Visit to a shaft-sinking contractor. They open shafts of 7 m and then drive the headings off the bottom. Blasting is being restricted, so they want a crawler boom miner: a tracked roadheader with a driver on board. They will adapt each machine to its site with their own fitters, hoses and tools. We expect to build six a year.

What they need:
- Hoist limit 20 t. On the move, at most 2.6 m wide and 2.5 m high. The body without its boom may be 6.5 m long.
- From one stand, cut a straight slot 5.5 m wide at working height. Reach 5 m above the floor.
- 6.9 kNm at the cutter. The boom must stand 40 kN pushed straight back on the nose of the cutter.
- Carry 925 kg at the tool end, because they sometimes hang a hammer there.
- Travel at 1.5 km/h and climb 1 in 5 on broken rock. Clear its own floor, and stand steady while it cuts.
- Supply: the mine's gate-end box, 1000 V three-phase, 90 kW, through a 40 mm trailing cable with earth and pilot cores. Spray water arrives at 15 bar.
- The mine has methane: group I equipment, with flameproof enclosures to IEC 60079-1 and their 10 bar test.

Stones fall all day, and everything is wet and gritty. Repairs happen underground with hand tools and a chain hoist. The driver must see the cut and be kept clear of moving steel.

Price: middle of the market. A stopped shaft costs them more than the machine does, so they will pay for strength but not for refinement.

Our side: a heavy-machine builder with the usual cutting, forming, welding, machining, grinding and assembly shops. Foundries, forges, heat treaters, moulders, electronics houses and hydraulics dealers are within reach.

# The design

**What the rock and the shaft ask**

Three loads shape the machine: 40 kN back along the cutter, 6.9 kNm round it, and 925 kg hung at the far end. The hoist caps the mass at 20 t, so I cannot buy steadiness with ballast. I aim for 18 t.

The supply allows one 90 kW motor. Separate electric drives would each need a flameproof housing, so one motor turns a 100 cc pump and every movement is hydraulic. At 1480 rpm that is 148 l/min. A radial piston motor of 1.6 l drives the cutter directly at 76 rpm, using 122 l/min. At 350 bar it gives 8.4 kNm after losses, and 6.9 kNm at about 290 bar.

**Getting the picks to the face**

Two transverse drums would need a gearbox between them, standing in the cut. An axial head needs none: motor, spindle and crown share one line. It carries 25 picks, each on its own cutting line and the first close to the axis, so it can bore straight in.

For reach I compare an elbow with a telescope. To draw the head in at one height, an elbow needs lift, elbow and tilt moved together while the boom slews, which is too much for one driver on plain levers. Its ram would also hang in the falling rock. With the boom level, the telescope does it in one movement, and it hides its ram inside a 270 × 300 arm.

Its stroke comes from the slot. The cutter's middle reaches 5.50 m from the slewing axis at full length. The slot's half width is 2.75 m, less about 0.34 m of cutter radius, which is 26 degrees of slew. The cutter then lies 5.50 × cos 26 = 4.94 m ahead, so the arm must draw in 0.56 m at the middle. I give it 0.8 m.

The arm runs on eight greased bronze pads, shimmed both ways, against ground wear strips. With the head tilted 60 degrees, the 40 kN thrust, whose line passes 0.1 m beside the head's pin, bends it at the front pads by 34.6 × 2.2 + 40 × 0.1 = 80 kNm. Its section modulus is 1.7 million mm³, so it carries 47 MPa against a yield of 345.

**Holding the boom up and swinging it**

Two 140/80 rams push with 708 kN at 230 bar. With the boom level their lever is 414 mm, which gives 293 kNm. The tool needs 925 × 9.81 × 5.15 = 47 kNm, and I estimate boom, arm and head at about 100 more. At 75 degrees the lever is only 134 mm and the torque 95 kNm. The weight's lever has shrunk too, so it still lifts, but there is little left for cutting.

The foot turns on two 80 mm pins. Each takes about 350 kN from its ram: 35 MPa in double shear, and 31 MPa on two bushes of 80 × 70.

One 120 mm ram tilts the head through 120 degrees. Its shortest lever, 142 mm, leaves 260 × 0.142 = 37 kNm for pushing the head up. It lies under the arm, out of the way of stones.

For slewing, two 100/63 rams at 200 bar on 400 mm levers would give 101 kNm in the middle but only 71 at 45 degrees. A toothed slewing ring gives the same torque everywhere. A 45 cc motor, a 140:1 gearbox and 13 teeth on 61 make about 105 kNm rated. Hoses rise through the ring's middle, and dogs on the deck meet a welded stop at each end.

**Standing on broken ground**

The same plug-in motor with an 85:1 hub gearbox drives each track: 14.5 kNm on a 290 mm radius, 50 kN a side. A slope of 1 in 5 takes 35 kN, and rolling perhaps 18 more. At 2 km/h both tracks use 140 l/min, which fits the pump.

Separate stabilisers would add rams, valves and width. The floor has to be cleared anyway, so the blade does both jobs. Its two rams push 314 kN on a lever of 1.06 m, or about 150 kN at an edge 2.26 m from its pins. That lifts the nose by 15 degrees. The housing's floor rises 16 degrees toward the tail, but its side walls then clear a flat floor by only 10 mm. Broken rock would strike them, so the knee of floor and walls must be raised. The edge is wear plate on 14 plough bolts and can be changed by hand.

**Electrics in firedamp**

The switchgear sits in one welded box, 272 × 760 × 490 inside. At 10 bar the 25 mm back carries 0.5 × 490² / 25² = 192 MPa; a 15 mm back would reach 534 and yield. The 28 mm door closes metal to metal on 26 M16 screws, with a 41 mm flame path outside its O-ring. The door's handle frees it only with the breaker off, and then the pilot loop has killed the trailing cable too. A methane monitor opens the run loop and, higher up, trips the breaker.

I leave sensors off the joints, since stones would break them. Five pilot levers work an eight-section valve bank directly. A tilt switch cuts the levers' pilot oil when the machine rolls by 8 degrees or pitches by 20.

**Making six a year**

No press tool or die pays at this volume. Nearly everything is S355 plate, cut, folded where that saves a seam, and welded in jigs. Bosses go in with stock and are finished in line afterwards. Ring seats, beam flanges and the door joint are ground or milled after welding. Windows for hollow sections are cut 3 mm large, and shims take up what the weldments leave.

Crown and nose cap are sand-cast steel: a dome with a flat for every pick box would be slow to fabricate, and a pattern is affordable. Pins are 42CrMo4, induction-hardened and ground; the 80 mm ones run in phosphor-bronze bushes. Tracks, gearboxes, motors, rams, ring, pumps, switchgear and seat are bought.

**Hoses**

Lines run between the frame rails, up through the ring and along the boom. Loops at the boom's mouth pay out with the telescope. The cutter motor's ports lie on the head's pin axis and carry swivels, so the big hoses do not flex as the head tilts. Their bends are 155 mm, for a hose that allows 150. The loops are exposed, though a fitter can change them in place. A stone may burst one. The cutter's hoses have a guard sleeve, the tilt ram's none; each pressure hose there needs one that holds the jet.

**Putting it together**

Track frames are built up first, then set in line on the main frame with a bar through both trunnion sockets, bolted and dowelled. Power pack and blade follow, then ring and turret. The arm goes into the boom on the bench; the boom is lowered onto its rams and pinned, then the head is hung. Levers, seat and canopy come last. Lids over valve bank and pumps, a side cover at the tank and grease nipples from outside cover daily service.

**Check against the brief**

- Mass: 18 t by estimate against 20; to be weighed.
- Width 2.35 m over the blade's pin bolts, height 2.27 m with the boom lowered, body about 5.8 m from edge to cable gland: met.
- Slot 5.5 m wide: met in reach with the boom level, using 0.56 of 0.8 m of stroke; the side force is open, as below.
- Height 5 m: met; with the lift stopped at 50 degrees and the tracks flat, the head pin reaches 4.75 m and the picks 5.2 m.
- Cutter 6.9 kNm: met as a peak, which may reach 8.4; just missed as a steady torque, for which the motor is rated at 6.7. It needs at least 1.6 × 6.9 / 6.7 = 1.65 l, at 3% less speed; its maker has to confirm the losses.
- Thrust 40 kN: missed near the top of the lift with the head tilted far up or down. Fully down, the push passes 3.9 m from the foot pins, and its 155 kNm is more than the lift rams and the boom's weight can hold. The lift must stop at 50 degrees: there the rams hold 581 × 0.253 = 147 kNm at 280 bar, the weight some 60 more, and the picks still reach 5.2 m. With the head fully up, push and weight together press the boom down with 40 × 3.5 + 60 = 200 kNm, and the rams hold 862 × 0.253 = 218; the weight is an estimate and must be checked before the stop is set there. Lower down the arm carries the thrust at 47 MPa; its life under thrust, weight and side load together has to be worked out. The welded boom and turret are to be load-tested.
- Tool of 925 kg: the lift carries it, with at least 708 × 0.253 = 179 kNm up to 50 degrees against 47 + 100 = 147 at most; steadiness at full reach is to be tested on the blade.
- Their own tools and hoses: missed so far. The model has no hammer mount and no spare valve section; both must be added once the buyer gives the hammer's fixing, flow and pressure.
- Wet and grit: the arm has a wiper, the cutter a face seal and the cabinet door an O-ring; their life is to be tested.
- Speed 2 km/h and a slope of 1 in 5: met on drive force, straight up the slope; across it, the tilt switch stops the machine at 8 degrees of roll. Grip on loose rock is to be tested.
- Clearing the floor: met for the tracks, which are 2.02 m wide behind a blade of 2.30; the blade's pin bolts stand 26 mm outside it on each side, so blade and edge must grow to at least 2.36 m.
- Standing steady while it cuts: to be tested; I expect a miss with the boom high, as below.
- Driver: a clear screen and a foot cowl stand between him and the turret's sweep; the cab's sides are open, so whether he can reach round is to be tested. The sides must be closed as far back as an arm could reach the turret, with a gate to get in that cuts off the levers' oil while it is open. The canopy is there for stones from above, and a slotted shield on the turret stops rock that slides down the boom. His view of the cut through its slots is to be tested.
- Repair underground: picks, cutting edge and hoses change with hand tools; the heavy units are to be tried with a chain hoist.
- Voltage, cable and water: met, with a 1000 V motor, a 40 mm cable entry with earth and pilot connections, and a 15 bar spray bar. Power: 90 kW is the motor's output; at full load it draws about 95 kW from the supply, which the mine has still to confirm. A power limiter on the pump must hold the motor to 90 × 90 / 95 = 85 kW.
- Flameproofing: the cabinet's back is sized for 10 bar, the door not yet. It carries 0.5 × 526² / 28² = 176 MPa before its holes, which can about double that and reach yield. It must be thickened unless a full sum, with the joint's gap under pressure, clears it. For group I the aluminium bell housing, gear pump, fan valve block and drain manifold must become iron or steel. The type test and certificate are still to be got.
- Price: not costed.

I accept none of these weak spots. Sideways at full reach the slew gives only 105 / 5.7 = 18 kN. Whether that feeds the picks stays open until the buyer gives the rock's strength; if it doesn't, the slew drive must grow. With the boom above 60 degrees I expect a track or the blade to lift at 23 to 35 kN, so the upper face must be cut lightly. Floor spikes would help, but they cost setting time. The lower lift stop ends this range; if a cut can still lift the machine at 50 degrees, which has to be worked out, it needs stabiliser legs. The boom and turret welds should last about 100,000 cuts at 30 kN, an estimate still to be tested. A broken boom would fall, so the worst seams must be strengthened for the machine's whole life. The canopy has neither a falling-object nor a roll-over rating. Its roof and posts must be strengthened until it passes ISO 3449 and ISO 3471.

I have yet to put these changes into the model that follows. I hold back its release until they are all in.

design.py (build123d, millimetres) builds the pieces and their assembly, and ends with product, the parts list, where each made piece names the folder of its shop programs. Its other words: bodies: what moves as one, the first standing still; joins: how the copies of a body hold; joints: a tree, each at 0 in the pose drawn; stops: copies that meet at the end of a range; loops: pins that close a linkage; couples: gears, screws, belts and cables; cables: drawn only; order: each copy with the way it comes from, and how far; show: about six seconds of the product at work; digs: goes into the ground; carries: the load of its use; yearly: how many are made in a year; spec: the ratings, loads, sizes and flows of such a product; drives: what moves each axis; tools: tool points with their payload; tolerances: datums, sizes and fits that matter, by piece. Part 1 of 7:

FILE: design.py
"""Crawler boom miner with an axial pick head, standing jacked up on its blade."""

from functools import cache
from math import acos, atan2, cos, degrees, hypot, pi, radians, sin, sqrt, tan

from build123d import *


SIDES = (1, -1)  # left, right
STANCE = 15  # the chassis stands nose up by this angle
SPROCKET_AFT = 2960  # from the blade's face
EDGE_BREAK = 0.3  # at 45 degrees, on both faces of each cut edge that a hand meets; like the threads it is cut and not modelled

# ISO threads: pitch, clearance hole, hexagon across flats and height
PITCH = {3: 0.5, 6: 1, 10: 1.5, 12: 1.75, 16: 2, 20: 2.5, 24: 3}
CLEAR = {3: 3.2, 6: 6.6, 10: 11, 12: 13.5, 16: 17.5, 20: 22, 24: 26}
PLOUGH_D, PLOUGH_L, PLOUGH_HEAD, PLOUGH_NECK, PLOUGH_NUT_H = 20, 65, 36, 16, 18  # plough bolt M20, with its square neck and nut
HEXAGON = {10: (16, 6.4), 12: (18, 7.5), 16: (24, 10), 20: (30, 12.5), 24: (36, 15)}
STEM_D, STEM_PITCH, STEM_L, STEM_NUT_H = 24, 1.5, 30, 12  # M24 x 1.5 stem of lamps and fittings
BUTTON_D, BUTTON_KEY, METER_D, PANEL_PLAY, PANEL_NUT_H = 30, (4.8, 33), 52, 0.5, 6  # keyed hole D30 of IEC 60947-5-1; cut-out of a 52 instrument
PEG_D, PEG_L, PEG_SLIP, PEG_TIGHT = 16, 40, 16.05, 15.96  # dowel ISO 2338; tight where no blind hole keeps it in
PEG_HOLE = PEG_L / 2 + 1

# Pivots
PIN_PLAY, PIN_SHORT, PIN_FLANGE_T, PIN_BOLTS, LEAD_IN = 0.06, 2, 14, 3, 1
PIN_CIRCLE, PIN_FLANGE, BOSS_RIM = 40, 64, 68  # each over the pin's diameter
MAIN_PIN, LIFT_PIN, RAM_PIN = 80, 70, 60
BUSH_OD, BUSH_L, BUSH_FLANGE_D, BUSH_FLANGE_T, BUSH_PRESS = 100, 70, 130, 5, 0.1
BUSH_BORE = MAIN_PIN + 0.08  # it closes to size as the bush is pressed in
GREASE_Z, NIPPLE_D, NIPPLE_PITCH, NIPPLE_L, NIPPLE_TAP = -80, 10, 1, 5.5, 8  # DIN 71412 A
EYE_OD, EYE_L, EYE_RELIEF, END_PLAY = 150, 160, 90, 1
PIVOT_SHIM_T, PIVOT_PLAY = 5, 0.5  # shims from 0 to 10, as the weldments come out, leave that play
SHORT_BOSS_L, LONG_BOSS_L, FOOT_BOSS_L, FOOT_BOSS_OD = 45, 120, 190, 230
LIFT_BOSS_L, RAM_BOSS_L, ARM_BOSS_L, WEB_BOSS_L = 80, 40, 110, 145
BOSS_GAP, TUBE_GAP = 2, 3  # in the cut hole of its plate: of a turned boss, and of a hollow section to EN 10210
EYE_GAP = BUSH_FLANGE_T + PIVOT_PLAY + PIVOT_SHIM_T  # from an eye's end to the boss beside it
FORK = EYE_L / 2 + EYE_GAP  # from an eye's middle to the bosses beside it

# Rams: bore, rod, barrel outside, pin, eye width, closed length, stroke
RAMS = {
    "blade": (100, 63, 125, RAM_PIN, 70, 795, 400),
    "lift": (140, 80, 165, LIFT_PIN, 80, 875, 540),
    "telescope": (140, 90, 165, RAM_PIN, 70, 1940, 800),
    "tilt": (120, 70, 140, RAM_PIN, 70, 885, 610),
}
RAM_BASE, RAM_CAP, RAM_PISTON, RAM_GLAND, RAM_NECK, RAM_PLAY, RAM_EYE_RIM = 90, 20, 50, 45, 70, 0.1, 50
RAM_VALVE = (80, 40, 120)  # holding valve block on the barrel
RAM_FORK, LIFT_FORK = 35 + END_PLAY, 40 + END_PLAY
LUG_T, LUG_X, LUG_R = 25, 45, 84

# Tracks. Chassis: x to the left, y aft of the sprocket, z above the grousers
TRACK_X, LINKS, LINK_PITCH, LINK_H, LINK_IN, LINK_OUT, CHAIN_BUSH_D = 785, 37, 171, 90, 35, 70, 50
SHOE_W, SHOE_L, SHOE_T, GROUSER_H, GROUSER_PITCH, GROUSER_TOP, GROUSER_ROOT = 450, 164, 10, 25, 57, 14, 24
SPROCKET_TEETH, CHAIN_R, SPROCKET_R, SPROCKET_T, TOOTH_FLARE = 21, 290, 300, 50, 30
SHOE_OUT = LINK_H / 2 + SHOE_T + GROUSER_H
AXLE_Z = CHAIN_R + SHOE_OUT
LINK_TURN = 720 / SPROCKET_TEETH  # a link spans two teeth
IDLER_Y = -(LINKS / 2 - 180 / LINK_TURN) * LINK_PITCH
IDLER_R, IDLER_RIB_R, IDLER_AXLE_D, IDLER_YOKE_L, SLIDE_L, SLIDE_H = 232, 262, 70, 315, 220, 197
RAIL_Z = SHOE_OUT + LINK_H / 2  # the chain's running face
WEB_IN, WEB_T, WEB_FOOT, WEB_TOP, GUARD_TOP, WEB_FRONT, GUARD_END, WEB_REAR = 120, 25, 270, 500, 570, -2400, -1970, -330
WEB_OUT = WEB_IN + WEB_T
FRAME_PLAY = 2  # between each welded web and what goes in between them; shims take it up at the bolts
FRAME_FIT = WEB_IN - FRAME_PLAY
ROLLER_RAIL_IN, ROLLER_RAIL_W, ROLLER_RAIL_T, TRACK_TOP_Z, TRACK_TOP_T = 100, 70, 25, 465, 20
GUIDE_W, GUIDE_T, GUIDE_Z = 30, 25, 470
HAND_HOLES, HAND_HOLE = (-1380, -1090), (150, 130)
IDLER_NOTCH = (45, 110)
TRACK_BULKHEADS = (-925, WEB_REAR - WEB_T)
TRACK_FLOOR_Z, TRACK_FLOOR_L, TRACK_FLOOR_T = 295, 280, 15
ROLLERS = [-1870 + 290 * k for k in range(6)]
ROLLER_R, ROLLER_FLANGE_R, ROLLER_AXLE_D, ROLLER_BOLTS, ROLLER_EAR_T = 75, 85, 50, (110, 2 * ROLLER_RAIL_IN + ROLLER_RAIL_W), 35
ROLLER_Z = RAIL_Z + ROLLER_R
CARRIER_Y, CARRIER_R, CARRIER_AXLE_D = -1270, 55, 44
CARRIER_Z = 2 * AXLE_Z - RAIL_Z - CARRIER_R
ANCHOR_Y, YOKE_BOLT_X, RECOIL_FLANGE_T = -960, 95, 25
DRIVE_R, DRIVE_T, DRIVE_PILOT, DRIVE_CIRCLE, DRIVE_BOLTS = 215, 40, 280, 340, 12
DRIVE_ROOT, DRIVE_HORN, DRIVE_FLANGE_T, DRIVE_FLANGE_L = 80, (60, 260), 30, 390  # from the axle: half the plate's root, and its corner
DRIVE_FLARE = degrees(atan2(DRIVE_HORN[1] - DRIVE_ROOT, DRIVE_HORN[0] - WEB_REAR))
HUB_D, HUB_CIRCLE, HUB_FACE, HUB_END = 340, 380, WEB_IN - SPROCKET_T / 2, 235
TRAVEL_RATIO, SLEW_RATIO = 85, 140
MOTOR_PILOT, MOTOR_PLUG_L, MOTOR_BOLT_X, MOTOR_FLANGE_T, MOTOR_L = 160, 80, 100, 20, 190  # plug-in face, ISO 3019-2
SUN_D, SUN_START, SPLINE_R, SPLINE_END = 50, 85, 16, 125
TRUNNION_Y, TRUNNION_Z, SOCKET_OD, SOCKET_L, SOCKET_END = -780, 365, 140, 385, 1024

# Main frame
RAIL_X, RAIL_T, BELLY_Z, SEAT_Z, SEAT_T, DECK_Z = 355, 25, 280, 660, 39.5, 790
FRAME_FRONT, FRAME_STEP, BELLY_END, BELLY_T = -1780, -885, 300, 20
FRAME_BULKHEADS, HOSE_WAY, HOSE_WAY_Z = (FRAME_FRONT + 10, -1085), (480, 150), 555
BEAMS, BEAM, BEAM_Z, BEAM_FLANGE, BEAM_BOLTS = (-1500, -500), (200, 150, 12), 390, (330, 200, 29.5), (270, 70)
BEAM_PAD_T, SETTING_HOLE = 19.5, 90
BEAM_FACE = TRACK_X - WEB_OUT - BEAM_PAD_T  # flange and pad meet here, both ground after welding
BEAM_END = BEAM_FACE - BEAM_FLANGE[2]
EDGE_HOLE, RAIL_HOLE = 130, (0, HOSE_WAY_Z + 40)
BLADE_RAM_X, BLADE_RAM_TOP = 310, (-1900, 570)

# Slewing ring and drive
SLEW_Y, SLEW_MODULE, RING_TEETH, PINION_TEETH, PINION_SHIFT, SLEW_BACKLASH = -1420, 16, 61, 13, 0.3, 0.6
RING_RACE_D, RING_BORE, RING_H, RING_RISE, OUTER_CIRCLE, INNER_CIRCLE, RING_BOLTS = 760, 600, 130, 10, 840, 670, 36
RING_Z = SEAT_Z + SEAT_T
PINION_Y = SLEW_Y - SLEW_MODULE * (RING_TEETH + PINION_TEETH) / 2
PINION_H, PINION_Z, KEY_HOLE = RING_H + 2, RING_Z + 2, 25
SLEW_RANGE, STOP_AFT, STOP_T, STOP_W, STOP_ZS = 45, 510, 50, 160, (625, 735)
SLEW_SEAT_D, SLEW_PILOT, SLEW_CIRCLE, SLEW_BOLTS, SLEW_FLANGE_T, SLEW_BOX_H, HOSE_HOLE = 350, 250, 296, 18, 40, 525, 420

# Turret
TURRET_Z, TURRET_T, TURRET_R, TURRET_FRONT = RING_Z + RING_H + RING_RISE, 49.5, 480, -2220
TURRET_TOP = TURRET_Z + TURRET_T
FOOT, LIFT_FOOT, LIFT_X, FOOT_EYE_X = (-1990, 1380), (-2190, 1005), 740, 524
INNER_CHEEK_X, INNER_CHEEK_T, OUTER_CHEEK_X, OUTER_CHEEK_T, WING_X, WING_T = 380, 40, 625, 30, 825, 25
FRONT_BAR_H, FRONT_BAR_T, FRONT_BAR_Y = 135, 25, -2210
BRACE_TOP, KNEE_Y, KNEE_W, KNEE_T = 1210, -2050, 180, 40
TURRET_BULKHEAD_Y, TURRET_BULKHEAD_T, TURRET_NOTCH = -1825, 40, (220, 1085)
CHEEK_HEEL_Y = -1800  # the outer cheeks stand on the deck from its front edge to here
OUTRIGGER, OUTRIGGER_AT = (200, 200, 16), (-1950, 1110)
SHIELD_ZS, SHIELD_T, SHIELD_Y, SHIELD_SLOT, SHIELD_SLOT_Z, RIB_W, RIB_T, RIB_FOOT = (430, 1230), 12, -115, (150, 70), 1110, 110, 25, 220
SHIELD_X, SHIELD_HOLES = WING_X - RIB_T, [(SHIELD_Y, 255), (SHIELD_Y, 345)]
GRILLE_SLOT, GRILLE_BAR, GRILLE_SLOTS, GRILLE_Z = (32, 180), 12, (35, 3), 750
WING_APEX, WING_TAIL, TIE_AT, TIE = (-1640, 1600), (-1170, 1390), (-1170, 1365), (114.3, 10)
SLING_X, SLING_AT = 680, (-1280, 1480)

# Boom. x to the right, y along it from the foot pin, z square to it
BOOM_ANGLE, BOOM_L, BOOM_TAIL, BOOM_KNEE, BOOM_CHIN = 40, 2156, -130, 780, 680
BOOM_LOW, BOOM_HIGH, BOOM_T, BOOM_WIDE, BOOM_NARROW, BOOM_LAND = 5, 365, 20, 590, 200, 10
BOOM_WALL, BOOM_WEB_X, BOOM_WEB_START, LEG_T, COLLAR_T, COLLAR_RIM = 15, 160, 400, 50, 25, 55
BOOM_BOTTOM_T, BOOM_WEB_T, PAD_RIB, PAD_RIB_PITCH = 40, 25, (410, 100, 20), 64  # they carry the pads; the webs are welded through
BOOM_MID, BOOM_H = (BOOM_LOW + BOOM_HIGH) / 2, BOOM_HIGH - BOOM_LOW
BOOM_TAPER = degrees(atan2(BOOM_WIDE - BOOM_NARROW, BOOM_L - BOOM_KNEE))
DRAIN_Y, DRAIN_X, DRAIN = 832, 310, (440, 50)
CHIN_BOSS, CHIN_LUG = (70, 15), (130, 50, 25)
BOOM_HOSE_X, BOOM_HOSE_Y = 290, 1370
LIFT_HEAD, SADDLE_T, SADDLE_TOP, FRONT_SADDLE_Y, REAR_SADDLE_Y, EAR_X = (970, 300), 25, 470, 1135, 745, 630
EAR_SCALLOP_D = 140  # room to weld the inner ear's boss
PAD_YS, PAD_L, PAD_LEG, PAD_T, PAD_SIDE_T, PAD_BOLT_IN, PAD_BOLT_PITCH, SHIM_T = (1560, 2050), 200, 75, 20, 17, 48, 130, 2
PAD_HOLE, PAD_WASHER, GREASE_HOLE, GREASE_POCKET = 17.5, (30, 13, 6), 24, (20, 2)  # the bolts' holes leave room for more side shims
WIPER_T, WIPER_FRAME_T, WIPER_GRIP, WIPER_LIP = 8, 6, 0.5, 15
ANCHOR_PLATE_Y, ANCHOR_PLATE_T, ANCHOR_PLATE_H, INNER_LUG_X = 405, 50, 260, 50

# Arm, in the boom's frame
ARM_TAIL, HEAD_Y, ARM_W, ARM_H, ARM_FLANGE_T, ARM_WALL = 1250, 4050, 270, 300, 20, 15
FLARE_START, FLARE_END, CROTCH, CROTCH_T, HEAD_EYE_X, PRONG_T, PRONG_R = 3230, 3480, 3620, 20, 291, 50, 115
PRONG_X = HEAD_EYE_X - PRONG_T / 2
ARM_LOW = BOOM_MID - ARM_H / 2
STRIP_W, STRIP_T, STRIP_YS = 50, 5.5, (1255, 2805)  # the pads run on them with 0.5 of play
TELESCOPE_FOOT, TELESCOPE_HEAD, TILT_FOOT = 540, 3080, (2900, -60)
TILT_WAY, TILT_WAY_START, TILT_WAY_H = 160, 3030, 70
ARM_LUG_YS, ARM_HOSE_Y, ARM_HOSE_WAY, FLARE_HOSE_AT, FLARE_HOSE_WAY, CROTCH_HOSE_WAY = (2780, 3180), 3435, (180, 120), -42, (110, 120), (250, 88)
CROTCH_HOSE_Z = 12
CLAMP_YS, CLAMP_T, CLAMP_REACH, CLAMP_WINDOW, CLAMP_ZS = (2900, 2960), 20, 60, (62, 110, 28), (-22, 32)

# Head. x to the right, y forward of the pin, z up
HEAD_ANGLE, CUTTER_Z, HEAD_FRONT, HEAD_FRONT_T, HEAD_TOP, HEAD_CHIN = -55, 100, 150, 40, 320, -730
HEAD_SIDE_X, HEAD_SIDE_T, HEAD_CHEEK_X, HEAD_CHEEK_T, SHOULDER_T, TILT_HEAD = 155, 20, 472, 25, 12, (66, -342)
HEAD_WIDE, HEAD_LAND, HEAD_HALF = HEAD_SIDE_X + HEAD_SIDE_T, 8, HEAD_TOP - CUTTER_Z
SHOULDER_TOP, SHOULDER_FOOT, CHEEK_TOP, CHEEK_REAR = 215, -235, 232, -280
SPRAY_Y, SPRAY_ZS, NOZZLE_X, NOZZLE_AIM = 115, (-530, -620), 80, 35  # the jets rise to the picks
SPRAY_BAR, SPRAY_PLAY, NOZZLE_HOLE = (60, 140), 2, 30  # shims take up the play at each end
SPRAY_END, SPRAY_Z = HEAD_SIDE_X - SPRAY_PLAY, sum(SPRAY_ZS) / 2
HEAD_LUG_X = 70

# Cutter, along its axis from the head's front face
NECK, BARREL, BARREL_START = (406.4, 12.5, 215), (480, 15), 200
HOUSING_D, HOUSING_L, HOUSING_BORE, HOUSING_PILOT, HOUSING_PILOT_L, HOUSING_CIRCLE, HOUSING_BOLTS = 290, 345, 160, 200, 15, 245, 8
COUNTERBORE = (33, 21)  # DIN 974 for M20
BEARING, BEARING_ZS, BEARING_PRESS, SPRING_PRESS = (120, 180, 38), (28, 275), 0.04, 0.1  # taper roller 32024
REAR_SEAT_PLAY, SPINDLE_RELIEF_D, SEAT_RUN_OUT = 0.01, 116, 8  # the front cone is shrunk on; the nut slides the rear one
SEAL_D, SEAL_BORE, SEAL_W, SHOULDER_D, LOCK_NUT = 210, 170, 16, 140, (155, 26, 2)  # the front cone passes through the seal; KMFE 24
NECK_HOLE, NECK_HOLE_Z, NECK_HOLE_ANGLE, VENT_Z = 30, 90, 135, 321
SPINDLE_FLANGE_D, SPINDLE_FACE, SPINDLE_PILOT, HUB_BOLT_CIRCLE, HUB_BOLTS = 200, 410, 70, 130, 6
HUB_TAP, DOWEL_D, DOWEL_L, DOWEL_CIRCLE, DOWEL_PRESS, DOWEL_SLIP = 36, 20, 50, 160, 0.02, 20.05
SPLINE_MODULE, SPLINE_TEETH, SPLINE_ZS, SPINDLE_NECK_D = 2.5, 34, (-135, -45), 80  # the motor's spline: NF E 22-141, 90 x 34 x 2.5, flank-centred
SPLINE_SHIFT, SPLINE_TIP, SPLINE_THINNING = 0.8, 89.5, 0.05
CUTTER_MOTOR_D, CUTTER_MOTOR_L, CUTTER_MOTOR_FLANGE, CUTTER_MOTOR_BOLTS = 300, 230, (290, 400, 30), (230, 350)
CAM_L, PORT_BLOCK_W, SWIVEL_THREAD = 115, 90, (42, 2, 20)  # the motor's two ports, M42 x 2 to ISO 6149, lie on the head's pin axis
SWIVEL_D, SWIVEL_STEM_D, SWIVEL_ZS, SWIVEL_REACH = 60, 40, (12, 64), 65
SWIVEL_X = PORT_BLOCK_W / 2 + sum(SWIVEL_ZS) / 2
CUTTER_HUB_D, CUTTER_HUB_T = 500, 40
CROWN_Z = SPINDLE_FACE + CUTTER_HUB_T
DOME_R, DOME_Z, FACET_R, CROWN_H, NOSE_TOP, CROWN_DRAFT = 226, 40, 217, 187, 259, 3  # crown and nose cap are one dome, with a flat for each pick box
CROWN_ROOM = [(190, 0), (187, 60), (172, 110), (140, 143), (98, 150), (95, CROWN_H)]  # radius, height
NOSE_CIRCLE, NOSE_BOLTS, NOSE_SEAT_T, NOSE_POCKET, NOSE_TAP, NOSE_PEG_CIRCLE = 250, 3, 16, 28, 45, 226
PICK_BOX_W, PICK_BOX_BACK, ATTACK, SHANK_D, SHANK_L, PICK_L = 50, 28, 45, 25, 48, 70
BOXES = {"Pick box": (75, 0), "Nose box": (87, -35)}  # from the bore to the foot; bevel of the foot, which leans the pick toward the axis
# Lacing: box, angle from the axis, angle round it. Each pick has a cutting line of its own, and the first cuts the centre
NOSE_PICKS = [("Nose box", 13, 84), ("Nose box", 20, 230), ("Nose box", 27, 314), ("Nose box", 35, 82), ("Pick box", 33, 162), ("Pick box", 40, 30)]
CROWN_PICKS = [("Nose box" if k in (0, 2, 4) else "Pick box", 56.5 + 1.7 * k, 260 - 131 * k) for k in range(19)]

# Blade, as it stands on the floor
BLADE_W, BLADE_H, BLADE_T, LIP_ANGLE, LIP_L, EDGE_REACH, EDGE_W, EDGE_T = 2300, 450, 20, 20, 130, 150, 120, 20
BLADE_KNEE = EDGE_REACH * cos(radians(LIP_ANGLE))
EDGE_BOLTS, EDGE_BOLT_PITCH, EDGE_BOLT_DOWN, EDGE_BEVEL, EDGE_LAND = 14, 150, 90, 45, 6
BLADE_BACK, BLADE_BOX_ZS, BLADE_BOX_T, BLADE_RAM_FOOT = 180, (175, 425), 12, (310, 240)
PUSH_IN, PUSH_WALL, PUSH_STRIP_T, PUSH_END = 1040, 20, 15, 2300
PUSH_TOP, PUSH_BOTTOM = [(BLADE_T, BLADE_H), (300, 390), (PUSH_END, 662)], [(-20, 5), (600, 60), (PUSH_END, 320)]
BLADE_RISE = 29  # the rams' stroke ends here, short of the boom

# Rear housing
HOUSE_X, HOUSE_T, HOUSE_FRONT, HOUSE_REAR, HOUSE_TOP, HOUSE_EAVE, HOUSE_RIDGE = 988, 12, 430, 2488, 1760, 1440, 1240
FLOOR_Z, FLOOR_T, FLOOR_KNEE, FLOOR_RISE, HOUSE_LAND = 385, 20, 1370, 16, 10
HOOD_T, LEDGE, LEDGE_BOLT_PITCH = 6, (50, 760, 20), 320
HOOD_SLOPE = degrees(atan2(HOUSE_TOP - HOUSE_EAVE, HOUSE_RIDGE - HOUSE_FRONT))
LIFTING_EYE, LIFTING_EYE_D = (965, 1790), 60
LOUVRE_Y, LOUVRE_Z, LOUVRE_L, LOUVRE_W, LOUVRE_PITCH, LOUVRES = 1580, 1150, 640, 38, 62, 8
DOOR_AT, DOOR, DOOR_T, DOOR_RIM, DOOR_RIM_R = (890, 1145), (840, 570), 28, 50, 30
DOOR_GAP, DOOR_FRAME_T, DOOR_FLAT, DOOR_RA = 5, 37, 0.05, 3.2  # door and frame meet in a flanged flameproof joint, IEC 60079-1 group I
DOOR_BOLT_IN, DOOR_BOLT_SPANS, DOOR_COUNTERBORE, DOOR_TAP = 22, (8, 5), (26, 17), 23  # DIN 974 for M16, which shrouds the heads
GASKET_D, GASKET_IN, GROOVE_W, GROOVE_DEPTH = 4, 41, 5.5, 3  # the flame path lies outside the groove
DOOR_X = HOUSE_X + HOUSE_T + DOOR_GAP + DOOR_T
HINGE_OUT, HINGE_AFT, HINGE_ZS, HINGE_D, HINGE_L, HINGE_PIN, DOOR_SWING = DOOR_GAP + DOOR_T / 2, 22, (-170, 170), 30, 60, (16, 40), 110
HINGE_LEAF_T, HINGE_PLAY = 14, 0.5  # the bolts seat the door, and the pins leave it free
HANDLE, HANDLE_D, HANDLE_R, DOOR_HANDLE = (140, 50), 12, 18, (-250, -20)
COVER_AT, COVER, COVER_T, COVER_RIM, COVER_HANDLE_Y = (1190, 930), (700, 880), 4, 40, 230  # on the right
LID, LID_YS, LID_X = (620, 540), (-430, 1950), 430  # over the valve bank, down the slope from the ridge; over the pumps
HOOD_EYE, HOOD_EYE_X, HOOD_EYE_YS = (100, 80, 12, 40), 900, (-170, 520)
TAIL_LAMP, LAMP_GUARD = (2330, 1670), (160, 160, 8, 70)
HEAD_LAMP_X, HEAD_LAMP_Y, HEAD_LAMP_Z = 600, 1040, SADDLE_TOP + BOOM_T + LAMP_GUARD[1] / 2  # in the boom's frame, on its saddle
MOTOR_DECK_Y, MOTOR_DECK_T = 1540, 20
GLAND_AT, GLAND_HOLE, TAIL_STOP, WATER_AT, HORN_AT, PORT_BOLT_X = (780, 1380), 50, (400, 1380), (600, 900), (-200, 1200), 55
STOP_PLATE, STOP_PLATE_HOLE = (110, 110, 5), 70

# Power pack
PACKING, MOTOR_AXIS_Y, MOTOR_HEIGHT, MOTOR_FEET, MOTOR_FOOT_BACK = (100, 120, 20), 1950, 280, (457, 419), 190  # IEC 280 M
TERMINAL_BOX, TERMINAL_BOX_AT, TERMINAL_LID_RIM, TERMINAL_LID_T = (260, 160, 240), (310, -230), 20, 45
MOTOR_ENTRIES = {"Motor gland": TERMINAL_BOX_AT, "Control gland": (350, -150)}
MOTOR_AXIS_Z = DECK_Z + MOTOR_DECK_T + PACKING[2] + MOTOR_HEIGHT
BELL_D, BELL_CIRCLE, BELL_L, MOTOR_SHAFT, PUMP_SHAFT = 550, 500, 270, (75, 140), (38, 90)  # flange FF500
BELL_T, MOTOR_RIM_T, PUMP = 26, 22, (200, 210, 215)
KEYS = {"Motor key": (MOTOR_SHAFT[0], 20, 12, 7.5, 80, 90), "Pump key": (PUMP_SHAFT[0], 10, 8, 5, 56, -57)}  # DIN 6885 A: shaft, width, height, seat, length, middle
COUPLING_PLAY, SET_SCREW, BELL_PORT = 0.04, (10, 25), 25  # the coupling's bores are F7, and slide on by hand; a set screw ISO 4026 bears on each key
PUMP_PILOT, PUMP_BOLTS, PUMP_L, GEAR_PUMP_PILOT, GEAR_PUMP_BOLT_X = 127, 114.5, 300, 82.55, 53.2  # SAE C and SAE A
GEAR_PUMP, GEAR_PUMP_PORT, RELIEF_BLOCK = (76, 105, 95), 60, (60, 60, 70)
MOTOR_ROTOR, PUMP_ROTOR = (MOTOR_SHAFT[0], (-780, MOTOR_SHAFT[1]), 270, (-620, -180)), (PUMP_SHAFT[0], (-PUMP_SHAFT[1], 280), 130, (120, 230))
COOLER_AT, COOLER, COOLER_BOLTS = (1890, 1365), (720, 580, 110), (680, 540)
PLENUM, PLENUM_BAR_T, PLENUM_SIDE_T = 60, 30, 6  # between the louvres and the cooler's core
COOLER_FACE = HOUSE_X - PLENUM
TANK_AT, TANK, TANK_WALL, TANK_END_T, TANK_FOOT, TANK_BOLT_X = (-660, 905), (530, 780, 980), 5, 10, (480, 100, 15), 190
TANK_Z = FLOOR_Z + FLOOR_T + TANK_FOOT[2]
FILTER_AT, FILTER_D, BREATHER_AT, MANIFOLD_AT, MANIFOLD = (100, 200), 80, (-60, 90), (200, -20), (50, 220, 45)
OIL_SWITCH_AT, SUCTION_Z, SUCTION_D, SUCTION_PAD = (-130, 730), 470, 70, (160, 120, 15)
OIL_DRAIN_AT, SIGHT_GLASS_AT, DIP_TUBE_L, BAFFLE_X, BAFFLE = (-100, 30), (-200, 850), 450, 45, (560, 700)
MANHOLE_AT, MANHOLE, MANHOLE_CIRCLE, MANHOLE_D, MANHOLE_RING_T, MANHOLE_COVER_T, MANHOLE_GASKET = (170, 300), 260, 300, 340, 20, 8, (3, 2.5)  # gasket free and fitted
HATCH_AT, HATCH_HOLE, HATCH_CIRCLE, HATCH_D = (-620, -226), 360, 390, 420  # in the hood, down its slope from the ridge
VALVE_Y, VALVE, VALVE_BOLTS, VALVE_SECTIONS, VALVE_DECK, PILOT_SOLENOID = 900, (420, 240, 190), (480, 180), 8, (740, 280, 20), (44, 70, 110)
VALVE_Z = DECK_Z + VALVE_DECK[2]

# Cabinet
CABINET, CABINET_T, CABINET_BACK_T = (272, 760, 490), 20, 25  # the room behind the door's frame; flameproof, Ex d I Mb
CABINET_TEST_BAR, PANEL_TAP, SPACER_STUD = 10, 8, 6  # the overpressure test of IEC 60079-1
CABINET_H = CABINET[2] + 2 * (CABINET_T + HOUSE_LAND)
CABINET_BACK = DOOR_X - DOOR_T - DOOR_FRAME_T - CABINET[0]
CABINET_X = CABINET_BACK + CABINET[0] / 2
DEVICES = {"breaker": ((-200, 125), (110, 170, 100)), "contactor": ((0, 120), (130, 170, 170)), "relay": ((190, 130), (120, 120, 110)), "supply": ((-200, -120), (130, 130, 120)),
           "earth": ((290, -30), (70, 60, 40)), "safety": ((-45, -130), (50, 110, 115)), "tilt": ((295, -175), (60, 60, 50)), "diode": ((20, -10), (50, 40, 30)),
           "methane": ((-110, -15), (70, 70, 75))}
DEVICE_FOOT_T, DEVICE_EAR = 6, 12
CORE_BALANCE_Y, CORE_BALANCE = 312, (90, 50, 24)  # outside, window and width; it stands before the feed's port
BOARD_AT, BOARD, SPACER_L, TERMINAL_PITCH = (125, -120), (210, 80, 1.6), 12, 16
BOARD_HOLES = [(99 * k, 34 * s) for s in SIDES for k in (-1, 0, 1)]
FUSE_AT, FUSE_PEG = (-88, 4), 2.7
TERMINALS = [(k * TERMINAL_PITCH, 34 * s) for s in SIDES for k in range(-5, 6) if k]  # J1 to J20
WIRING = ("supply", "relay supply", "safety supply", "safety run", "relay contact", "door off", "contactor", "lamp switch", "safety pilot", "tilt switch",
          "cab start", "cab off", "horn button", "override", "seat", "pilot valve", "oil switch", "horn", "head lamp", "tail lamps")
DOOR_STOP, DOOR_METERS = (-320, -120), [(-330, 60), (180, 160)]
DOOR_BUTTONS = {"door off": (-60, 20), "relay test": (120, 20), "stop reset": (-60, -110), "relay reset": (120, -110)}
LAMP_SWITCH, DOOR_SIGNALS = (280, -60), [(-342, -25), (-292, -25)]  # supply on, and tripped
DOOR_STEMS = [DEVICES["breaker"][0], DOOR_STOP, *DOOR_BUTTONS.values(), LAMP_SWITCH, *DOOR_SIGNALS]
DOOR_STEM_L = 50  # the door's fittings screw through it: threaded flameproof joints, IEC 60079-1
EARTH_WASHER_T, EARTH_LUG_T, EARTH_LUG_L = 0.7, 1.3, 26
CABINET_PORTS, CONTROL_PORT, CONTROL_PITCH, DOOR_EARTH, PANEL_EARTH = [(-13, 150), (-13, 40)], (10, -115), 50, (340, 190), (150, -10)
GLANDS = {"Feed gland": (50, 70, 67), "Motor gland": (40, 55, 63), "Control gland": (20, 30, 53)}  # entry thread to IEC 60423, across flats, length
PORT_X = CABINET_X + CABINET_PORTS[0][0]
CORE_BALANCE_AT, PORT_HEIGHT = (CORE_BALANCE_Y, CABINET_PORTS[0][1]), PORT_X - CABINET_BACK

# Operator's place
CAB_FRONT, CAB_FLOOR_T, CAB_SIDES, POST, POST_FRONT, POST_REAR = -790, 25, (915, 40), (80, 80, 8), -690, 340
CAB_Z = DECK_Z + CAB_FLOOR_T
ROOF_Z, ROOF_YS, ROOF_T, HOOP_R, BACK_RAIL_Z, GRAB_X, GRAB = 2220, (-480, 440), 10, 280, 1380, 330, (30, 30, 3)
POST_FOOT, POST_BOLTS = (140, 160, 20), (104, 124)
# The dash is a cowl over the operator's feet; the turret's wing swings over it, ahead of the screen
SCREEN_Y, SCREEN_T, SCREEN_XS, SCREEN_FOOT, SCREEN_STRIP, SCREEN_BOLT_PITCH = -490, 10, (85, 870), 1285, (40, 5), 140  # clear
DASH_XS, DASH_T, DASH_R = (335, 825), 10, 20
DASH_LINE = [(SCREEN_Y, SCREEN_FOOT + 25), (SCREEN_Y, 1230), (-860, 1020), (-860, CAB_Z)]
CONSOLE_XS, CONSOLE_YS, CONSOLE_TOP, CONSOLE_T, CONSOLE_R, COLUMNS = (85, 305), (-470, 80), 1230, 6, 10, (235, 135)  # at the right hand
LEVER_ROWS, LEVER_D, LEVER_L, LEVER_BOLT = (-290, -170, -50), 70, 90, 36
LEVERS = [(COLUMNS[column], LEVER_ROWS[row]) for column, row in ((0, 1), (0, 0), (1, 0), (1, 1), (1, 2))]
LEVER_SECTIONS = [("slew", "lift"), ("telescope", "tilt"), ("left track", "right track"), ("cutter",), ("blade",)]
CAB_BUTTONS = dict(zip(("horn button", "override", "cab off", "cab start"), [*[(COLUMNS[0], y) for y in (-70, -10, 50)], (COLUMNS[1], 50)]))
CAB_STOP, CAB_GAUGE = [(x, -410) for x in COLUMNS]
PILOT_HOLE, SEAT_WAY, SEAT_WAY_HOLE = (225, -230), (0, 900), 20
SEAT_AT, SEAT_BOLTS, SEAT_BASE = (565, 40), (280, 440), (400, 380, 170)

# Hoses and cables
SUCTION_HOSE_D, HOSE_D, PUMP_HOSE_D, SMALL_HOSE_D, RAM_HOSE_D, LINE_D, PILOT_D, SIGNAL_D = 72, 45, 38, 32, 25, 20, 16, 12
TRAILING_D, MOTOR_CABLE_D, CORE_D, CONTROL_D, LEVER_LINE_D, BRAKE_LINE_D = 40, 32, 9, 7, 11, 8
GLAND_BORES = dict(zip(GLANDS, (TRAILING_D, MOTOR_CABLE_D, CONTROL_D)))
CUTTER_HOSE_BEND = 155  # compact spiral hose DN25 in a guard sleeve, 350 bar, which bends to 150

# Bolts: standard, thread, length; class 10.9 from M12 up, and all fitted with thread locker
BOLTS = {
    "Pin bolt": ("ISO4017", 12, 30), "Roller bolt": ("ISO4017", 16, 55), "Axle bolt": ("ISO4017", 20, 50),
    "Yoke bolt": ("ISO4017", 16, 50), "Gearbox bolt": ("ISO4017", 16, 65), "Sprocket bolt": ("ISO4017", 16, 75),
    "Motor bolt": ("ISO4762", 16, 40), "Beam bolt": ("ISO4017", 20, 70), "Outer ring bolt": ("ISO4762", 20, 140),
    "Inner ring bolt": ("ISO4017", 20, 80), "Slew bolt": ("ISO4017", 20, 70), "Shield bolt": ("ISO4017", 20, 50),
    "Pad screw": ("ISO4017", 12, 45), "Long pad screw": ("ISO4017", 12, 65), "Spray bolt": ("ISO4017", 16, 45), "Housing screw": ("ISO4762", 20, 50),
    "Cutter motor screw": ("ISO4762", 20, 60), "Hub bolt": ("ISO4017", 24, 70), "Nose screw": ("ISO4762", 16, 40),
    "Hood bolt": ("ISO4017", 12, 25), "Door bolt": ("ISO4762", 16, 30),
    "Foot bolt": ("ISO4017", 20, 70), "Bell bolt": ("ISO4017", 16, 45), "Pump bolt": ("ISO4017", 12, 40),
    "Port bolt": ("ISO4017", 10, 25), "Cooler bolt": ("ISO4017", 12, 90), "Floor bolt": ("ISO4017", 16, 35),
    "Device screw": ("ISO4762", 6, 12), "Board screw": ("ISO4762", 3, 6), "Lever screw": ("ISO4762", 6, 20),
    "Canopy bolt": ("ISO4017", 16, 45), "Seat bolt": ("ISO4017", 12, 30), "Cover bolt": ("ISO4017", 10, 20),
    "Hatch screw": ("ISO4762", 6, 12), "Earth screw": ("ISO4762", 6, 8), "Manhole bolt": ("ISO4017", 10, 25),
    "Screen bolt": ("ISO4017", 10, 25), "Wiper bolt": ("ISO4017", 10, 25),
}


# ---------------------------------------------------------------- Sketch helpers and places

ON, UNDER = (Align.CENTER, Align.CENTER, Align.MIN), (Align.CENTER, Align.CENTER, Align.MAX)
CUT = Mode.SUBTRACT


def polar(r, angle):
    return r * cos(radians(angle)), r * sin(radians(angle))


def circle_of(d, count, start=0):
    return [polar(d / 2, start + 360 * k / count) for k in range(count)]


def corners_of(w, h, at=(0, 0)):
    return [(at[0] + i * w / 2, at[1] + j * h / 2) for i in SIDES for j in SIDES]


def outline(corners, mode=Mode.ADD):
    """A polygon; a corner's third number is its radius."""
    with BuildSketch(mode=Mode.PRIVATE) as shape:
        Polygon(*[c[:2] for c in corners], align=None)
        for x, y, r in [c for c in corners if len(c) > 2]:
            fillet(shape.vertices().sort_by_distance((x, y, 0))[0], r)
    add(shape.sketch, mode=mode)


def mirrored(half):
    """The corners of a shape that is symmetric about the sketch's Y axis."""
    return half + [(-c[0], *c[1:]) for c in reversed(half)]


def hull(circles):
    """An outline drawn tight round circles (x, y, r), anticlockwise; r = 0 is a corner, r < 0 a hollow."""
    runs = []
    for (x0, y0, r0), (x1, y1, r1) in zip(circles, circles[1:] + circles[:1]):
        a = atan2(y1 - y0, x1 - x0) - acos((r0 - r1) / hypot(x1 - x0, y1 - y0))
        runs.append(((x0 + r0 * cos(a), y0 + r0 * sin(a)), (x1 + r1 * cos(a), y1 + r1 * sin(a))))
    with BuildLine(mode=Mode.PRIVATE) as rim:
        for run, following in zip(runs, runs[1:] + runs[:1]):
            straight = Line(*run)
            if run[1] != following[0]:
                TangentArc(run[1], following[0], tangent=straight % 1)
    make_face(rim.edges())


def folded(points, t, r):
    """The section of a folded plate that lies to the left of a line of points; r is the inside radius."""
    ways = [atan2(b[1] - a[1], b[0] - a[0]) for a, b in zip(points, points[1:])]
    near, far = [], []
    for (x, y), before, after in zip(points, ways[:1] + ways, ways + ways[-1:]):
        turn = (after - before + pi) % (2 * pi) - pi
        reach, normal = t / cos(turn / 2), before + turn / 2 + pi / 2
        radii = [(), ()] if turn == 0 else [(r + t,), (r,)] if turn > 0 else [(r,), (r + t,)]
        near.append((x, y, *radii[0]))
        far.append((x + reach * cos(normal), y + reach * sin(normal), *radii[1]))
    outline(near + far[::-1])


def holes(d, points, mode=CUT):
    with Locations(*points):
        Circle(d / 2, mode=mode)


def button_holes(points, mode=CUT):
    """Each has a notch for its button's key."""
    holes(BUTTON_D + PANEL_PLAY, points, mode)
    with Locations(*points):
        Rectangle(BUTTON_KEY[0], BUTTON_KEY[1] - (BUTTON_D + PANEL_PLAY) / 2, align=(Align.CENTER, Align.MIN), mode=mode)


def window(w, h, r, *points):
    with Locations(*points):
        RectangleRounded(w, h, r, mode=CUT)


def tube_window(section, *points):
    """Takes a box section at the top of its tolerance, with its sharpest corners. The section lies on the sill, and the weld bridges the gap."""
    w, h, wall = section
    window(w + TUBE_GAP, h + TUBE_GAP, 1.5 * wall, *shifted(points, (0, TUBE_GAP / 2)))


def weld_hole(d, at, gap=BOSS_GAP):
    """Takes a round piece of that diameter, which lies on its lower edge."""
    holes(d + gap, shifted([at], (0, gap / 2)))


def tapped(d, depth, places):
    """Blind threads that point along -z of each place."""
    with Locations(*places):
        Cylinder(d / 2, depth, align=UNDER, mode=CUT)
        Cylinder((d - PITCH[d]) / 2, depth + 3 * PITCH[d], align=UNDER, mode=CUT)


def on_level(z, points, down=False):
    return [Location((*p, z), (180 * down, 0, 0)) for p in points]


def grease_way(place, depth):
    """Drilled along -z of the place, and tapped for a nipple."""
    with Locations(place):
        Cylinder(NIPPLE_D / 2, NIPPLE_TAP, align=UNDER, mode=CUT)
        Cylinder((NIPPLE_D - NIPPLE_PITCH) / 2, depth, align=UNDER, mode=CUT)


def turned(corners):
    """Revolves a half section, given as (radius, z), about Z."""
    with BuildSketch(Plane.XZ, mode=Mode.PRIVATE) as half:
        outline(corners)
    revolve(half.sketch, Axis.Z)


def box_section(w, h, wall):
    RectangleRounded(w, h, 2 * wall)
    RectangleRounded(w - 2 * wall, h - 2 * wall, wall, mode=CUT)


def teeth(module, count, backlash, shift=0, outside=0):
    """Involute teeth of 20 degrees, the first on +X."""
    pitch_r, thickness = module * count / 2, module * (pi / 2 + 2 * shift * tan(radians(20)))
    base, root, tip = pitch_r * cos(radians(20)), pitch_r + (shift - 1.25) * module, outside / 2 or pitch_r + (shift + 1) * module
    involute = lambda r: tan(acos(base / r)) - acos(base / r)
    half = lambda r: degrees((thickness - backlash) / (2 * pitch_r) + involute(pitch_r) - involute(r))
    start = max(base, root)
    flank = [start + (tip - start) * (k / 6) ** 1.5 for k in range(7)]
    with BuildLine(mode=Mode.PRIVATE) as rim:
        for a in [360 * k / count for k in range(count)]:
            for hand in SIDES:
                Spline([polar(r, a + hand * half(r)) for r in flank])
                if root < start:
                    Line(polar(root, a + hand * half(start)), polar(start, a + hand * half(start)))
            ThreePointArc(polar(tip, a - half(tip)), polar(tip, a), polar(tip, a + half(tip)))
            ThreePointArc(polar(root, a + half(start)), polar(root, a + 180 / count), polar(root, a + 360 / count - half(start)))
    make_face(rim.edges())


def side(x, y=0, z=0, s=1):
    """Sketch X runs along y and its normal along x; s = -1 is the same place on the other side, facing out."""
    return Location(Plane((s * x, y, z), x_dir=(0, 1, 0), z_dir=(s, 0, 0)))


def both(x, t, y=0, z=0):
    """Two upright plates, t thick, whose inner faces lie at x and -x."""
    return [side(x, y, z), side(-x - t, y, z)]


def across(y, t, x=0, z=0):
    """An upright plate across the machine, from y to y + t."""
    return Location(Plane((x, y + t, z), x_dir=(1, 0, 0), z_dir=(0, -1, 0)))


def spot(place, *point):
    return (place * Pos(*point)).position


def way(place, *direction):
    return spot(place, *direction) - place.position


def chain_pin(k):
    """Pin k of the chain, from the sprocket's axis; pin 0 lies under the sprocket."""
    far, k = divmod(k % LINKS, LINKS / 2)
    y, z = polar(CHAIN_R, k * LINK_TURN - 90) if k * LINK_TURN <= 180 else (-(k - 180 / LINK_TURN) * LINK_PITCH, CHAIN_R)
    return (IDLER_Y - y, -z) if far else (y, z)


def link_place(k):
    (y0, z0), (y1, z1) = chain_pin(k), chain_pin(k + 1)
    return Location(((y0 + y1) / 2, (z0 + z1) / 2), degrees(atan2(z1 - z0, y1 - y0)))


AXLE_HEIGHT = -spot(Rot(0, 0, -STANCE) * link_place(0), -GROUSER_PITCH - GROUSER_TOP / 2, -SHOE_OUT).Y
CHASSIS = Pos(0, SPROCKET_AFT, AXLE_HEIGHT) * Rot(-STANCE, 0, 0) * Pos(0, 0, -AXLE_Z)
BOOM = CHASSIS * Pos(0, *FOOT) * Rot(0, 0, 180) * Rot(BOOM_ANGLE, 0, 0)
HEAD = BOOM * Pos(0, HEAD_Y, BOOM_MID) * Rot(HEAD_ANGLE, 0, 0)
CUTTER = HEAD * Pos(0, HEAD_FRONT + HEAD_FRONT_T, CUTTER_Z) * Rot(-90, 0, 0)
TRACKS = [CHASSIS * Pos(s * TRACK_X, 0, 0) for s in SIDES]
DRIVES = [CHASSIS * side(TRACK_X - WEB_IN, 0, AXLE_Z, s) for s in SIDES]
TRUNNION = tuple(spot(CHASSIS, 0, TRUNNION_Y, TRUNNION_Z))[1:]
LIP = Pos(0, 0, BLADE_KNEE) * Rot(90 - LIP_ANGLE, 0, 0)  # on the lip's face, Y up the lip


# Bolt patterns that two pieces share
DRIVE_HOLES, HUB_HOLES = circle_of(DRIVE_CIRCLE, DRIVE_BOLTS, 15), circle_of(HUB_CIRCLE, DRIVE_BOLTS, 15)

MOTOR_HOLES = [(s * MOTOR_BOLT_X, 0) for s in SIDES]
BEAM_HOLES = [(s * BEAM_BOLTS[0] / 2, k * BEAM_BOLTS[1]) for s in SIDES for k in (-1, 0, 1)]
BEAM_PEGS = [(s * BEAM_BOLTS[0] / 2, s * BEAM_BOLTS[1] / 2) for s in SIDES]
OUTER_RING_HOLES, INNER_RING_HOLES = circle_of(OUTER_CIRCLE, RING_BOLTS, 5), circle_of(INNER_CIRCLE, RING_BOLTS, 5)
SLEW_PEGS, HATCH_HOLES, DOWEL_HOLES = circle_of(SLEW_CIRCLE, 2, 90), circle_of(HATCH_CIRCLE, 6), circle_of(DOWEL_CIRCLE, 3, 30)
SLEW_HOLES = [p for p in circle_of(SLEW_CIRCLE, SLEW_BOLTS + len(SLEW_PEGS)) if p not in SLEW_PEGS]
OUTER_RING_PEGS, INNER_RING_PEGS, NOSE_PEGS = circle_of(OUTER_CIRCLE, 2), circle_of(INNER_CIRCLE, 2), circle_of(NOSE_PEG_CIRCLE, 2, 90)
MANHOLE_HOLES = circle_of(MANHOLE_CIRCLE, 8, 22.5)
CONTROL_WAYS = [(CONTROL_PORT[0] + (i - 1.5) * CONTROL_PITCH, CONTROL_PORT[1] + (j - 1.5) * CONTROL_PITCH) for j in range(4) for i in range(4)]
CABINET_ENTRIES = dict(zip(GLANDS, (CABINET_PORTS[:1], CABINET_PORTS[1:], CONTROL_WAYS)))
MOTOR_WAYS = {name: side(TERMINAL_BOX[0] / 2, *at, -1) for name, at in MOTOR_ENTRIES.items()}
PAD_MIDDLES = [(s * (BOOM_WEB_X - SHIM_T - PAD_BOLT_IN), y) for y in PAD_YS for s in SIDES]
PAD_HOLES = [(x, y + k * PAD_BOLT_PITCH / 2) for x, y in PAD_MIDDLES for k in SIDES]
PAD_SCREWS, PAD_NIPPLE = [(PAD_BOLT_IN, s * PAD_BOLT_PITCH / 2) for s in SIDES], Location((PAD_BOLT_IN, 0, 0), (180, 0, 0))
COLLAR = (2 * (BOOM_WEB_X + COLLAR_RIM), BOOM_H + 2 * COLLAR_RIM)
WIPER_HOLES = [(i * (COLLAR[0] / 2 - 25), j * (COLLAR[1] / 2 - 25)) for i in SIDES for j in (-1, 0, 1)]
HOUSING_HOLES, CUTTER_MOTOR_HOLES = circle_of(HOUSING_CIRCLE, HOUSING_BOLTS, 22.5), corners_of(*CUTTER_MOTOR_BOLTS)
SWIVEL_SEATS = [side(PORT_BLOCK_W / 2, CUTTER_Z, -HEAD_FRONT, s) for s in SIDES]
SPRAY_HOLES = [(0, z - SPRAY_Z) for z in SPRAY_ZS]
SPRAY_THREADS = on_level(SPRAY_END, SPRAY_HOLES) + on_level(-SPRAY_END, SPRAY_HOLES, True)
CUTTER_HUB_HOLES, NOSE_HOLES = circle_of(HUB_BOLT_CIRCLE, HUB_BOLTS), circle_of(NOSE_CIRCLE, NOSE_BOLTS)
EDGE_HOLES = [((k - (EDGE_BOLTS - 1) / 2) * EDGE_BOLT_PITCH, -EDGE_BOLT_DOWN) for k in range(EDGE_BOLTS)]
DOOR_HOLES = [((i / DOOR_BOLT_SPANS[0] - 0.5) * (DOOR[0] - 2 * DOOR_BOLT_IN), (j / DOOR_BOLT_SPANS[1] - 0.5) * (DOOR[1] - 2 * DOOR_BOLT_IN))
              for i in range(DOOR_BOLT_SPANS[0] + 1) for j in range(DOOR_BOLT_SPANS[1] + 1) if i in (0, DOOR_BOLT_SPANS[0]) or j in (0, DOOR_BOLT_SPANS[1])]
COVER_HOLES, LID_HOLES = [[(i * (w - COVER_RIM) / 2, j * (h - COVER_RIM) / 2) for i in (-1, 0, 1) for j in (-1, 0, 1) if i or j] for w, h in (COVER, LID)]
COVER_PEGS = [(s * COVER[0] / 4, (COVER[1] - COVER_RIM) / 2) for s in SIDES]
SCREEN_BOLT_XS = [sum(DASH_XS) / 2 + (k - 1.5) * SCREEN_BOLT_PITCH for k in range(4)]
LEDGE_HOLES, PORT_HOLES = [(0, k * LEDGE_BOLT_PITCH) for k in (-1, 0, 1)], [(s * PORT_BOLT_X, 0) for s in SIDES]
FOOT_HOLES = corners_of(MOTOR_FEET[1], MOTOR_FEET[0], (-MOTOR_FOOT_BACK - MOTOR_FEET[1] / 2, MOTOR_AXIS_Y))
BELL_HOLES, PUMP_HOLES, GEAR_PUMP_HOLES = circle_of(BELL_CIRCLE, 8, 22.5), corners_of(PUMP_BOLTS, PUMP_BOLTS), [(s * GEAR_PUMP_BOLT_X, 0) for s in SIDES]
GEAR_PUMP_OUTLET = Location((0, GEAR_PUMP[1] / 2, GEAR_PUMP_PORT), (-90, 0, 0))
TANK_HOLES = corners_of(2 * TANK_BOLT_X, TANK[1] + TANK_FOOT[1] * 0.8, TANK_AT)
VALVE_HOLES, SEAT_HOLES = corners_of(*VALVE_BOLTS, (0, VALVE_Y)), corners_of(*SEAT_BOLTS, SEAT_AT)
POSTS = [(x, y) for y in (POST_FRONT, POST_REAR) for x in CAB_SIDES]
POST_HOLES = [p for post in POSTS for p in corners_of(*POST_BOLTS, post)]
LEVER_HOLES = [(s * LEVER_BOLT, s * LEVER_BOLT) for s in SIDES]
CORE_BALANCE_HOLES = [(0, s * (CORE_BALANCE[0] / 2 + DEVICE_EAR)) for s in SIDES]
HOOD_FRONT = Pos(0, HOUSE_RIDGE, HOUSE_TOP) * Rot(HOOD_SLOPE, 0, 0)
HOOD_RUNS = [HOOD_FRONT * Pos(0, -430, 0), Pos(0, (HOUSE_REAR + HOUSE_RIDGE) / 2, HOUSE_TOP)]
LEDGES = [run * Pos(s * (HOUSE_X - LEDGE[0] / 2), 0, 0) for s in SIDES for run in HOOD_RUNS]  # on the hood's top
LIDS = [HOOD_FRONT * Pos(0, LID_YS[0]), Pos(LID_X, LID_YS[1], HOUSE_TOP)]
HOOD_EYES = [run * Pos(s * HOOD_EYE_X, y) for run, y in zip(HOOD_RUNS, HOOD_EYE_YS) for s in SIDES]


def shifted(points, by):
    return [(x + by[0], y + by[1]) for x, y in points]


def pin_holes(d):
    return circle_of(d + PIN_CIRCLE, PIN_BOLTS)


def eye_nipple(outside):
    return Location((outside / 2, 0, GREASE_Z), (0, 90, 0))


PRONG_NIPPLE = Location((0, -PRONG_R, PRONG_T / 2), (90, 0, 0))


def on_cutter(d, z):
    """A seat on a diameter about the cutter's axis, in line with the hole in the neck."""
    return Rot(0, 0, NECK_HOLE_ANGLE) * Location((d / 2, 0, z), (0, 90, 0))


HOUSING_NIPPLE, HOUSING_VENT = [on_cutter(HOUSING_D, z) for z in (NECK_HOLE_Z, VENT_Z)]


def key_seat(name):
    """The floor of a key's seat, on +Y of its shaft."""
    shaft, _, _, depth, _, z = KEYS[name]
    return Plane((0, shaft / 2 - depth, z), x_dir=(0, 0, 1), z_dir=(0, 1, 0))


# The tip of each set screw, on the middle of its key
SET_SCREWS = [Location((0, shaft / 2 - depth + h, face + z), (-90, 0, 0)) for (shaft, _, h, depth, _, z), face in zip(KEYS.values(), (0, BELL_L))]


def device_holes(name):
    w, h, _ = DEVICES[name][1]
    return [(s * (w / 2 + DEVICE_EAR), s * (h / 2 - DEVICE_EAR)) for s in SIDES]


def floor_top(y):
    """Height of the rear floor's upper face, where it rises."""
    return FLOOR_Z + FLOOR_T / cos(radians(FLOOR_RISE)) + (y - FLOOR_KNEE) * tan(radians(FLOOR_RISE))


def facet(lean, turn):
    """A flat of the dome, X the way that its pick cuts."""
    return Pos(0, 0, DOME_Z) * Rot(0, 0, turn) * Rot(0, lean, 0) * Rot(0, 0, 90) * Pos(0, 0, FACET_R)


def box_foot(name):
    """The mitred foot of a pick's box, in the pick's frame."""
    length, bevel = BOXES[name]
    rise = tan(radians(ATTACK))
    return Plane((length, 0, -PICK_BOX_W / 2), x_dir=(rise, 0, 1), z_dir=(-1, tan(radians(bevel)), rise))


# ---------------------------------------------------------------- Plain shapes that many pieces share

def plate(w, h, t, d=0, points=()):
    """A rectangular plate about its middle, with holes of one size."""
    with BuildPart() as part:
        with BuildSketch():
            Rectangle(w, h)
            if points:
                holes(d, points)
        extrude(amount=t)
    return part.part


def bolt_ring(outside, bore, t, d, points):
    with BuildPart() as part:
        with BuildSketch():
            Circle(outside / 2)
            Circle(bore / 2, mode=CUT)
            holes(d, points)
        extrude(amount=t)
    return part.part


def box_tube(section, length):
    with BuildPart() as part:
        with BuildSketch():
            box_section(*section)
        extrude(amount=length)
    return part.part


def round_tube(d, wall, length):
    with BuildPart() as part:
        with BuildSketch():
            Circle(d / 2)
            Circle(d / 2 - wall, mode=CUT)
        extrude(amount=length)
    return part.part


@cache
def make_dowel():
    with BuildPart() as part:
        Cylinder(PEG_D / 2, PEG_L, align=ON)
        chamfer(part.edges().filter_by(GeomType.CIRCLE), PEG_D / 10)
    return part.part


@cache
def make_bolt(standard, d, length):
    """Hexagon bolt or socket cap screw; the shank points to -z."""
    with BuildPart() as part:
        Cylinder(d / 2, length, align=UNDER)
        if standard == "ISO4017":
            with BuildSketch():
                RegularPolygon(HEXAGON[d][0] / 2, 6, major_radius=False)
            extrude(amount=HEXAGON[d][1])
        else:
            Cylinder({3: 5.5, 6: 10}.get(d, 1.5 * d) / 2, d, align=ON)
            with BuildSketch(Plane.XY.offset(d)):
                RegularPolygon(0.4 * d, 6, major_radius=False)
            extrude(amount=-0.5 * d, mode=CUT)
    return part.part


def bolts(name, place, points, z=0):
    """Copies of one bolt, their heads on level z of a place."""
    return [place * Pos(*p, z) * make_bolt(*BOLTS[name]) for p in points]


# ---------------------------------------------------------------- Pivots

@cache
def make_pin(d, span):
    """Hardened pin; its flange is bolted to the outer boss and keeps it from turning."""
    r, rim, length = (d - PIN_PLAY) / 2, (d + PIN_FLANGE) / 2, span - PIN_SHORT
    with BuildPart() as part:
        turned([(0, -length), (r - 3, -length), (r, 8 - length), (r, 0), (rim, 0), (rim, PIN_FLANGE_T - LEAD_IN), (rim - LEAD_IN, PIN_FLANGE_T), (0, PIN_FLANGE_T)])
        with Locations(*pin_holes(d)):
            Hole(CLEAR[12] / 2)
    return part.part


@cache
def make_boss(d, length, outside=0):
    """Welded into a cheek and bored in line afterwards; its outer face is z = 0."""
    with BuildPart() as part:
        Cylinder((outside or d + BOSS_RIM) / 2, length, align=UNDER)
        Hole(d / 2)
        chamfer(part.edges().filter_by(GeomType.CIRCLE), LEAD_IN)
        tapped(12, 22, on_level(0, pin_holes(d)))
    return part.part


@cache
def make_eye(outside, length):
    """Carries a bush at each end; grease comes in between them."""
    with BuildPart() as part:
        Cylinder(outside / 2, length, align=UNDER)
        with Locations(Pos(0, 0, 0), Location((0, 0, -length), (180, 0, 0))):
            Cylinder(BUSH_OD / 2, BUSH_L + 5, align=UNDER, mode=CUT)
        chamfer([e for e in part.edges().filter_by(GeomType.CIRCLE) if abs(e.arc_center.Z + length / 2) > length / 2 - 1], LEAD_IN)
        Hole(EYE_RELIEF / 2)
        grease_way(eye_nipple(outside), outside / 2)
    return part.part


@cache
def make_grease_nipple():
    with BuildPart() as part:
        turned([(0, -NIPPLE_L), (NIPPLE_D / 2, -NIPPLE_L), (NIPPLE_D / 2, 1), (2.4, 4), (2.4, 6), (3.25, 8, 2), (2, 10.5), (0, 10.5)])
        with BuildSketch():
            RegularPolygon(5.5, 6, major_radius=False)
        extrude(amount=3)
    return part.part


@cache
def make_grease_relief():
    with BuildPart() as part:
        turned([(0, -NIPPLE_L), (NIPPLE_D / 2, -NIPPLE_L), (NIPPLE_D / 2, 7, 1), (0, 7)])
        with BuildSketch():
            RegularPolygon(5.5, 6, major_radius=False)
        extrude(amount=4)
    return part.part


@cache
def make_pivot_bush():
    r, bore = (BUSH_OD + BUSH_PRESS) / 2, BUSH_BORE / 2
    with BuildPart() as part:
        turned([(bore, -BUSH_L), (r - LEAD_IN, -BUSH_L), (r, 3 - BUSH_L), (r, 0), (BUSH_FLANGE_D / 2, 0), (BUSH_FLANGE_D / 2, BUSH_FLANGE_T),
                (bore + LEAD_IN, BUSH_FLANGE_T), (bore, BUSH_FLANGE_T - LEAD_IN)])
    return part.part


@cache
def make_pivot_shim():
    """Lies between a bush's flange and the boss beside it. Its thickness is chosen once the eyes hang in their forks."""
    return round_tube(BUSH_FLANGE_D, (BUSH_FLANGE_D - MAIN_PIN - 1) / 2, PIVOT_SHIM_T)


def barrel_length(ram):
    return RAM_BASE + RAM_CAP + RAMS[ram][6] + RAM_PISTON + RAM_GLAND


def ram_valve(ram):
    return 0, -RAMS[ram][0] / 2 - 2 - RAM_VALVE[1] / 2, (RAM_BASE + barrel_length(ram)) / 2


def ram_eye(pin, width, neck):
    with BuildSketch(Plane.YZ, mode=Mode.PRIVATE) as eye:
        Circle((pin + RAM_EYE_RIM) / 2)
        with Locations((0, neck / 2)):
            Rectangle(pin + 20, abs(neck))
        Circle(pin / 2, mode=CUT)
    extrude(eye.sketch, amount=width / 2, both=True)
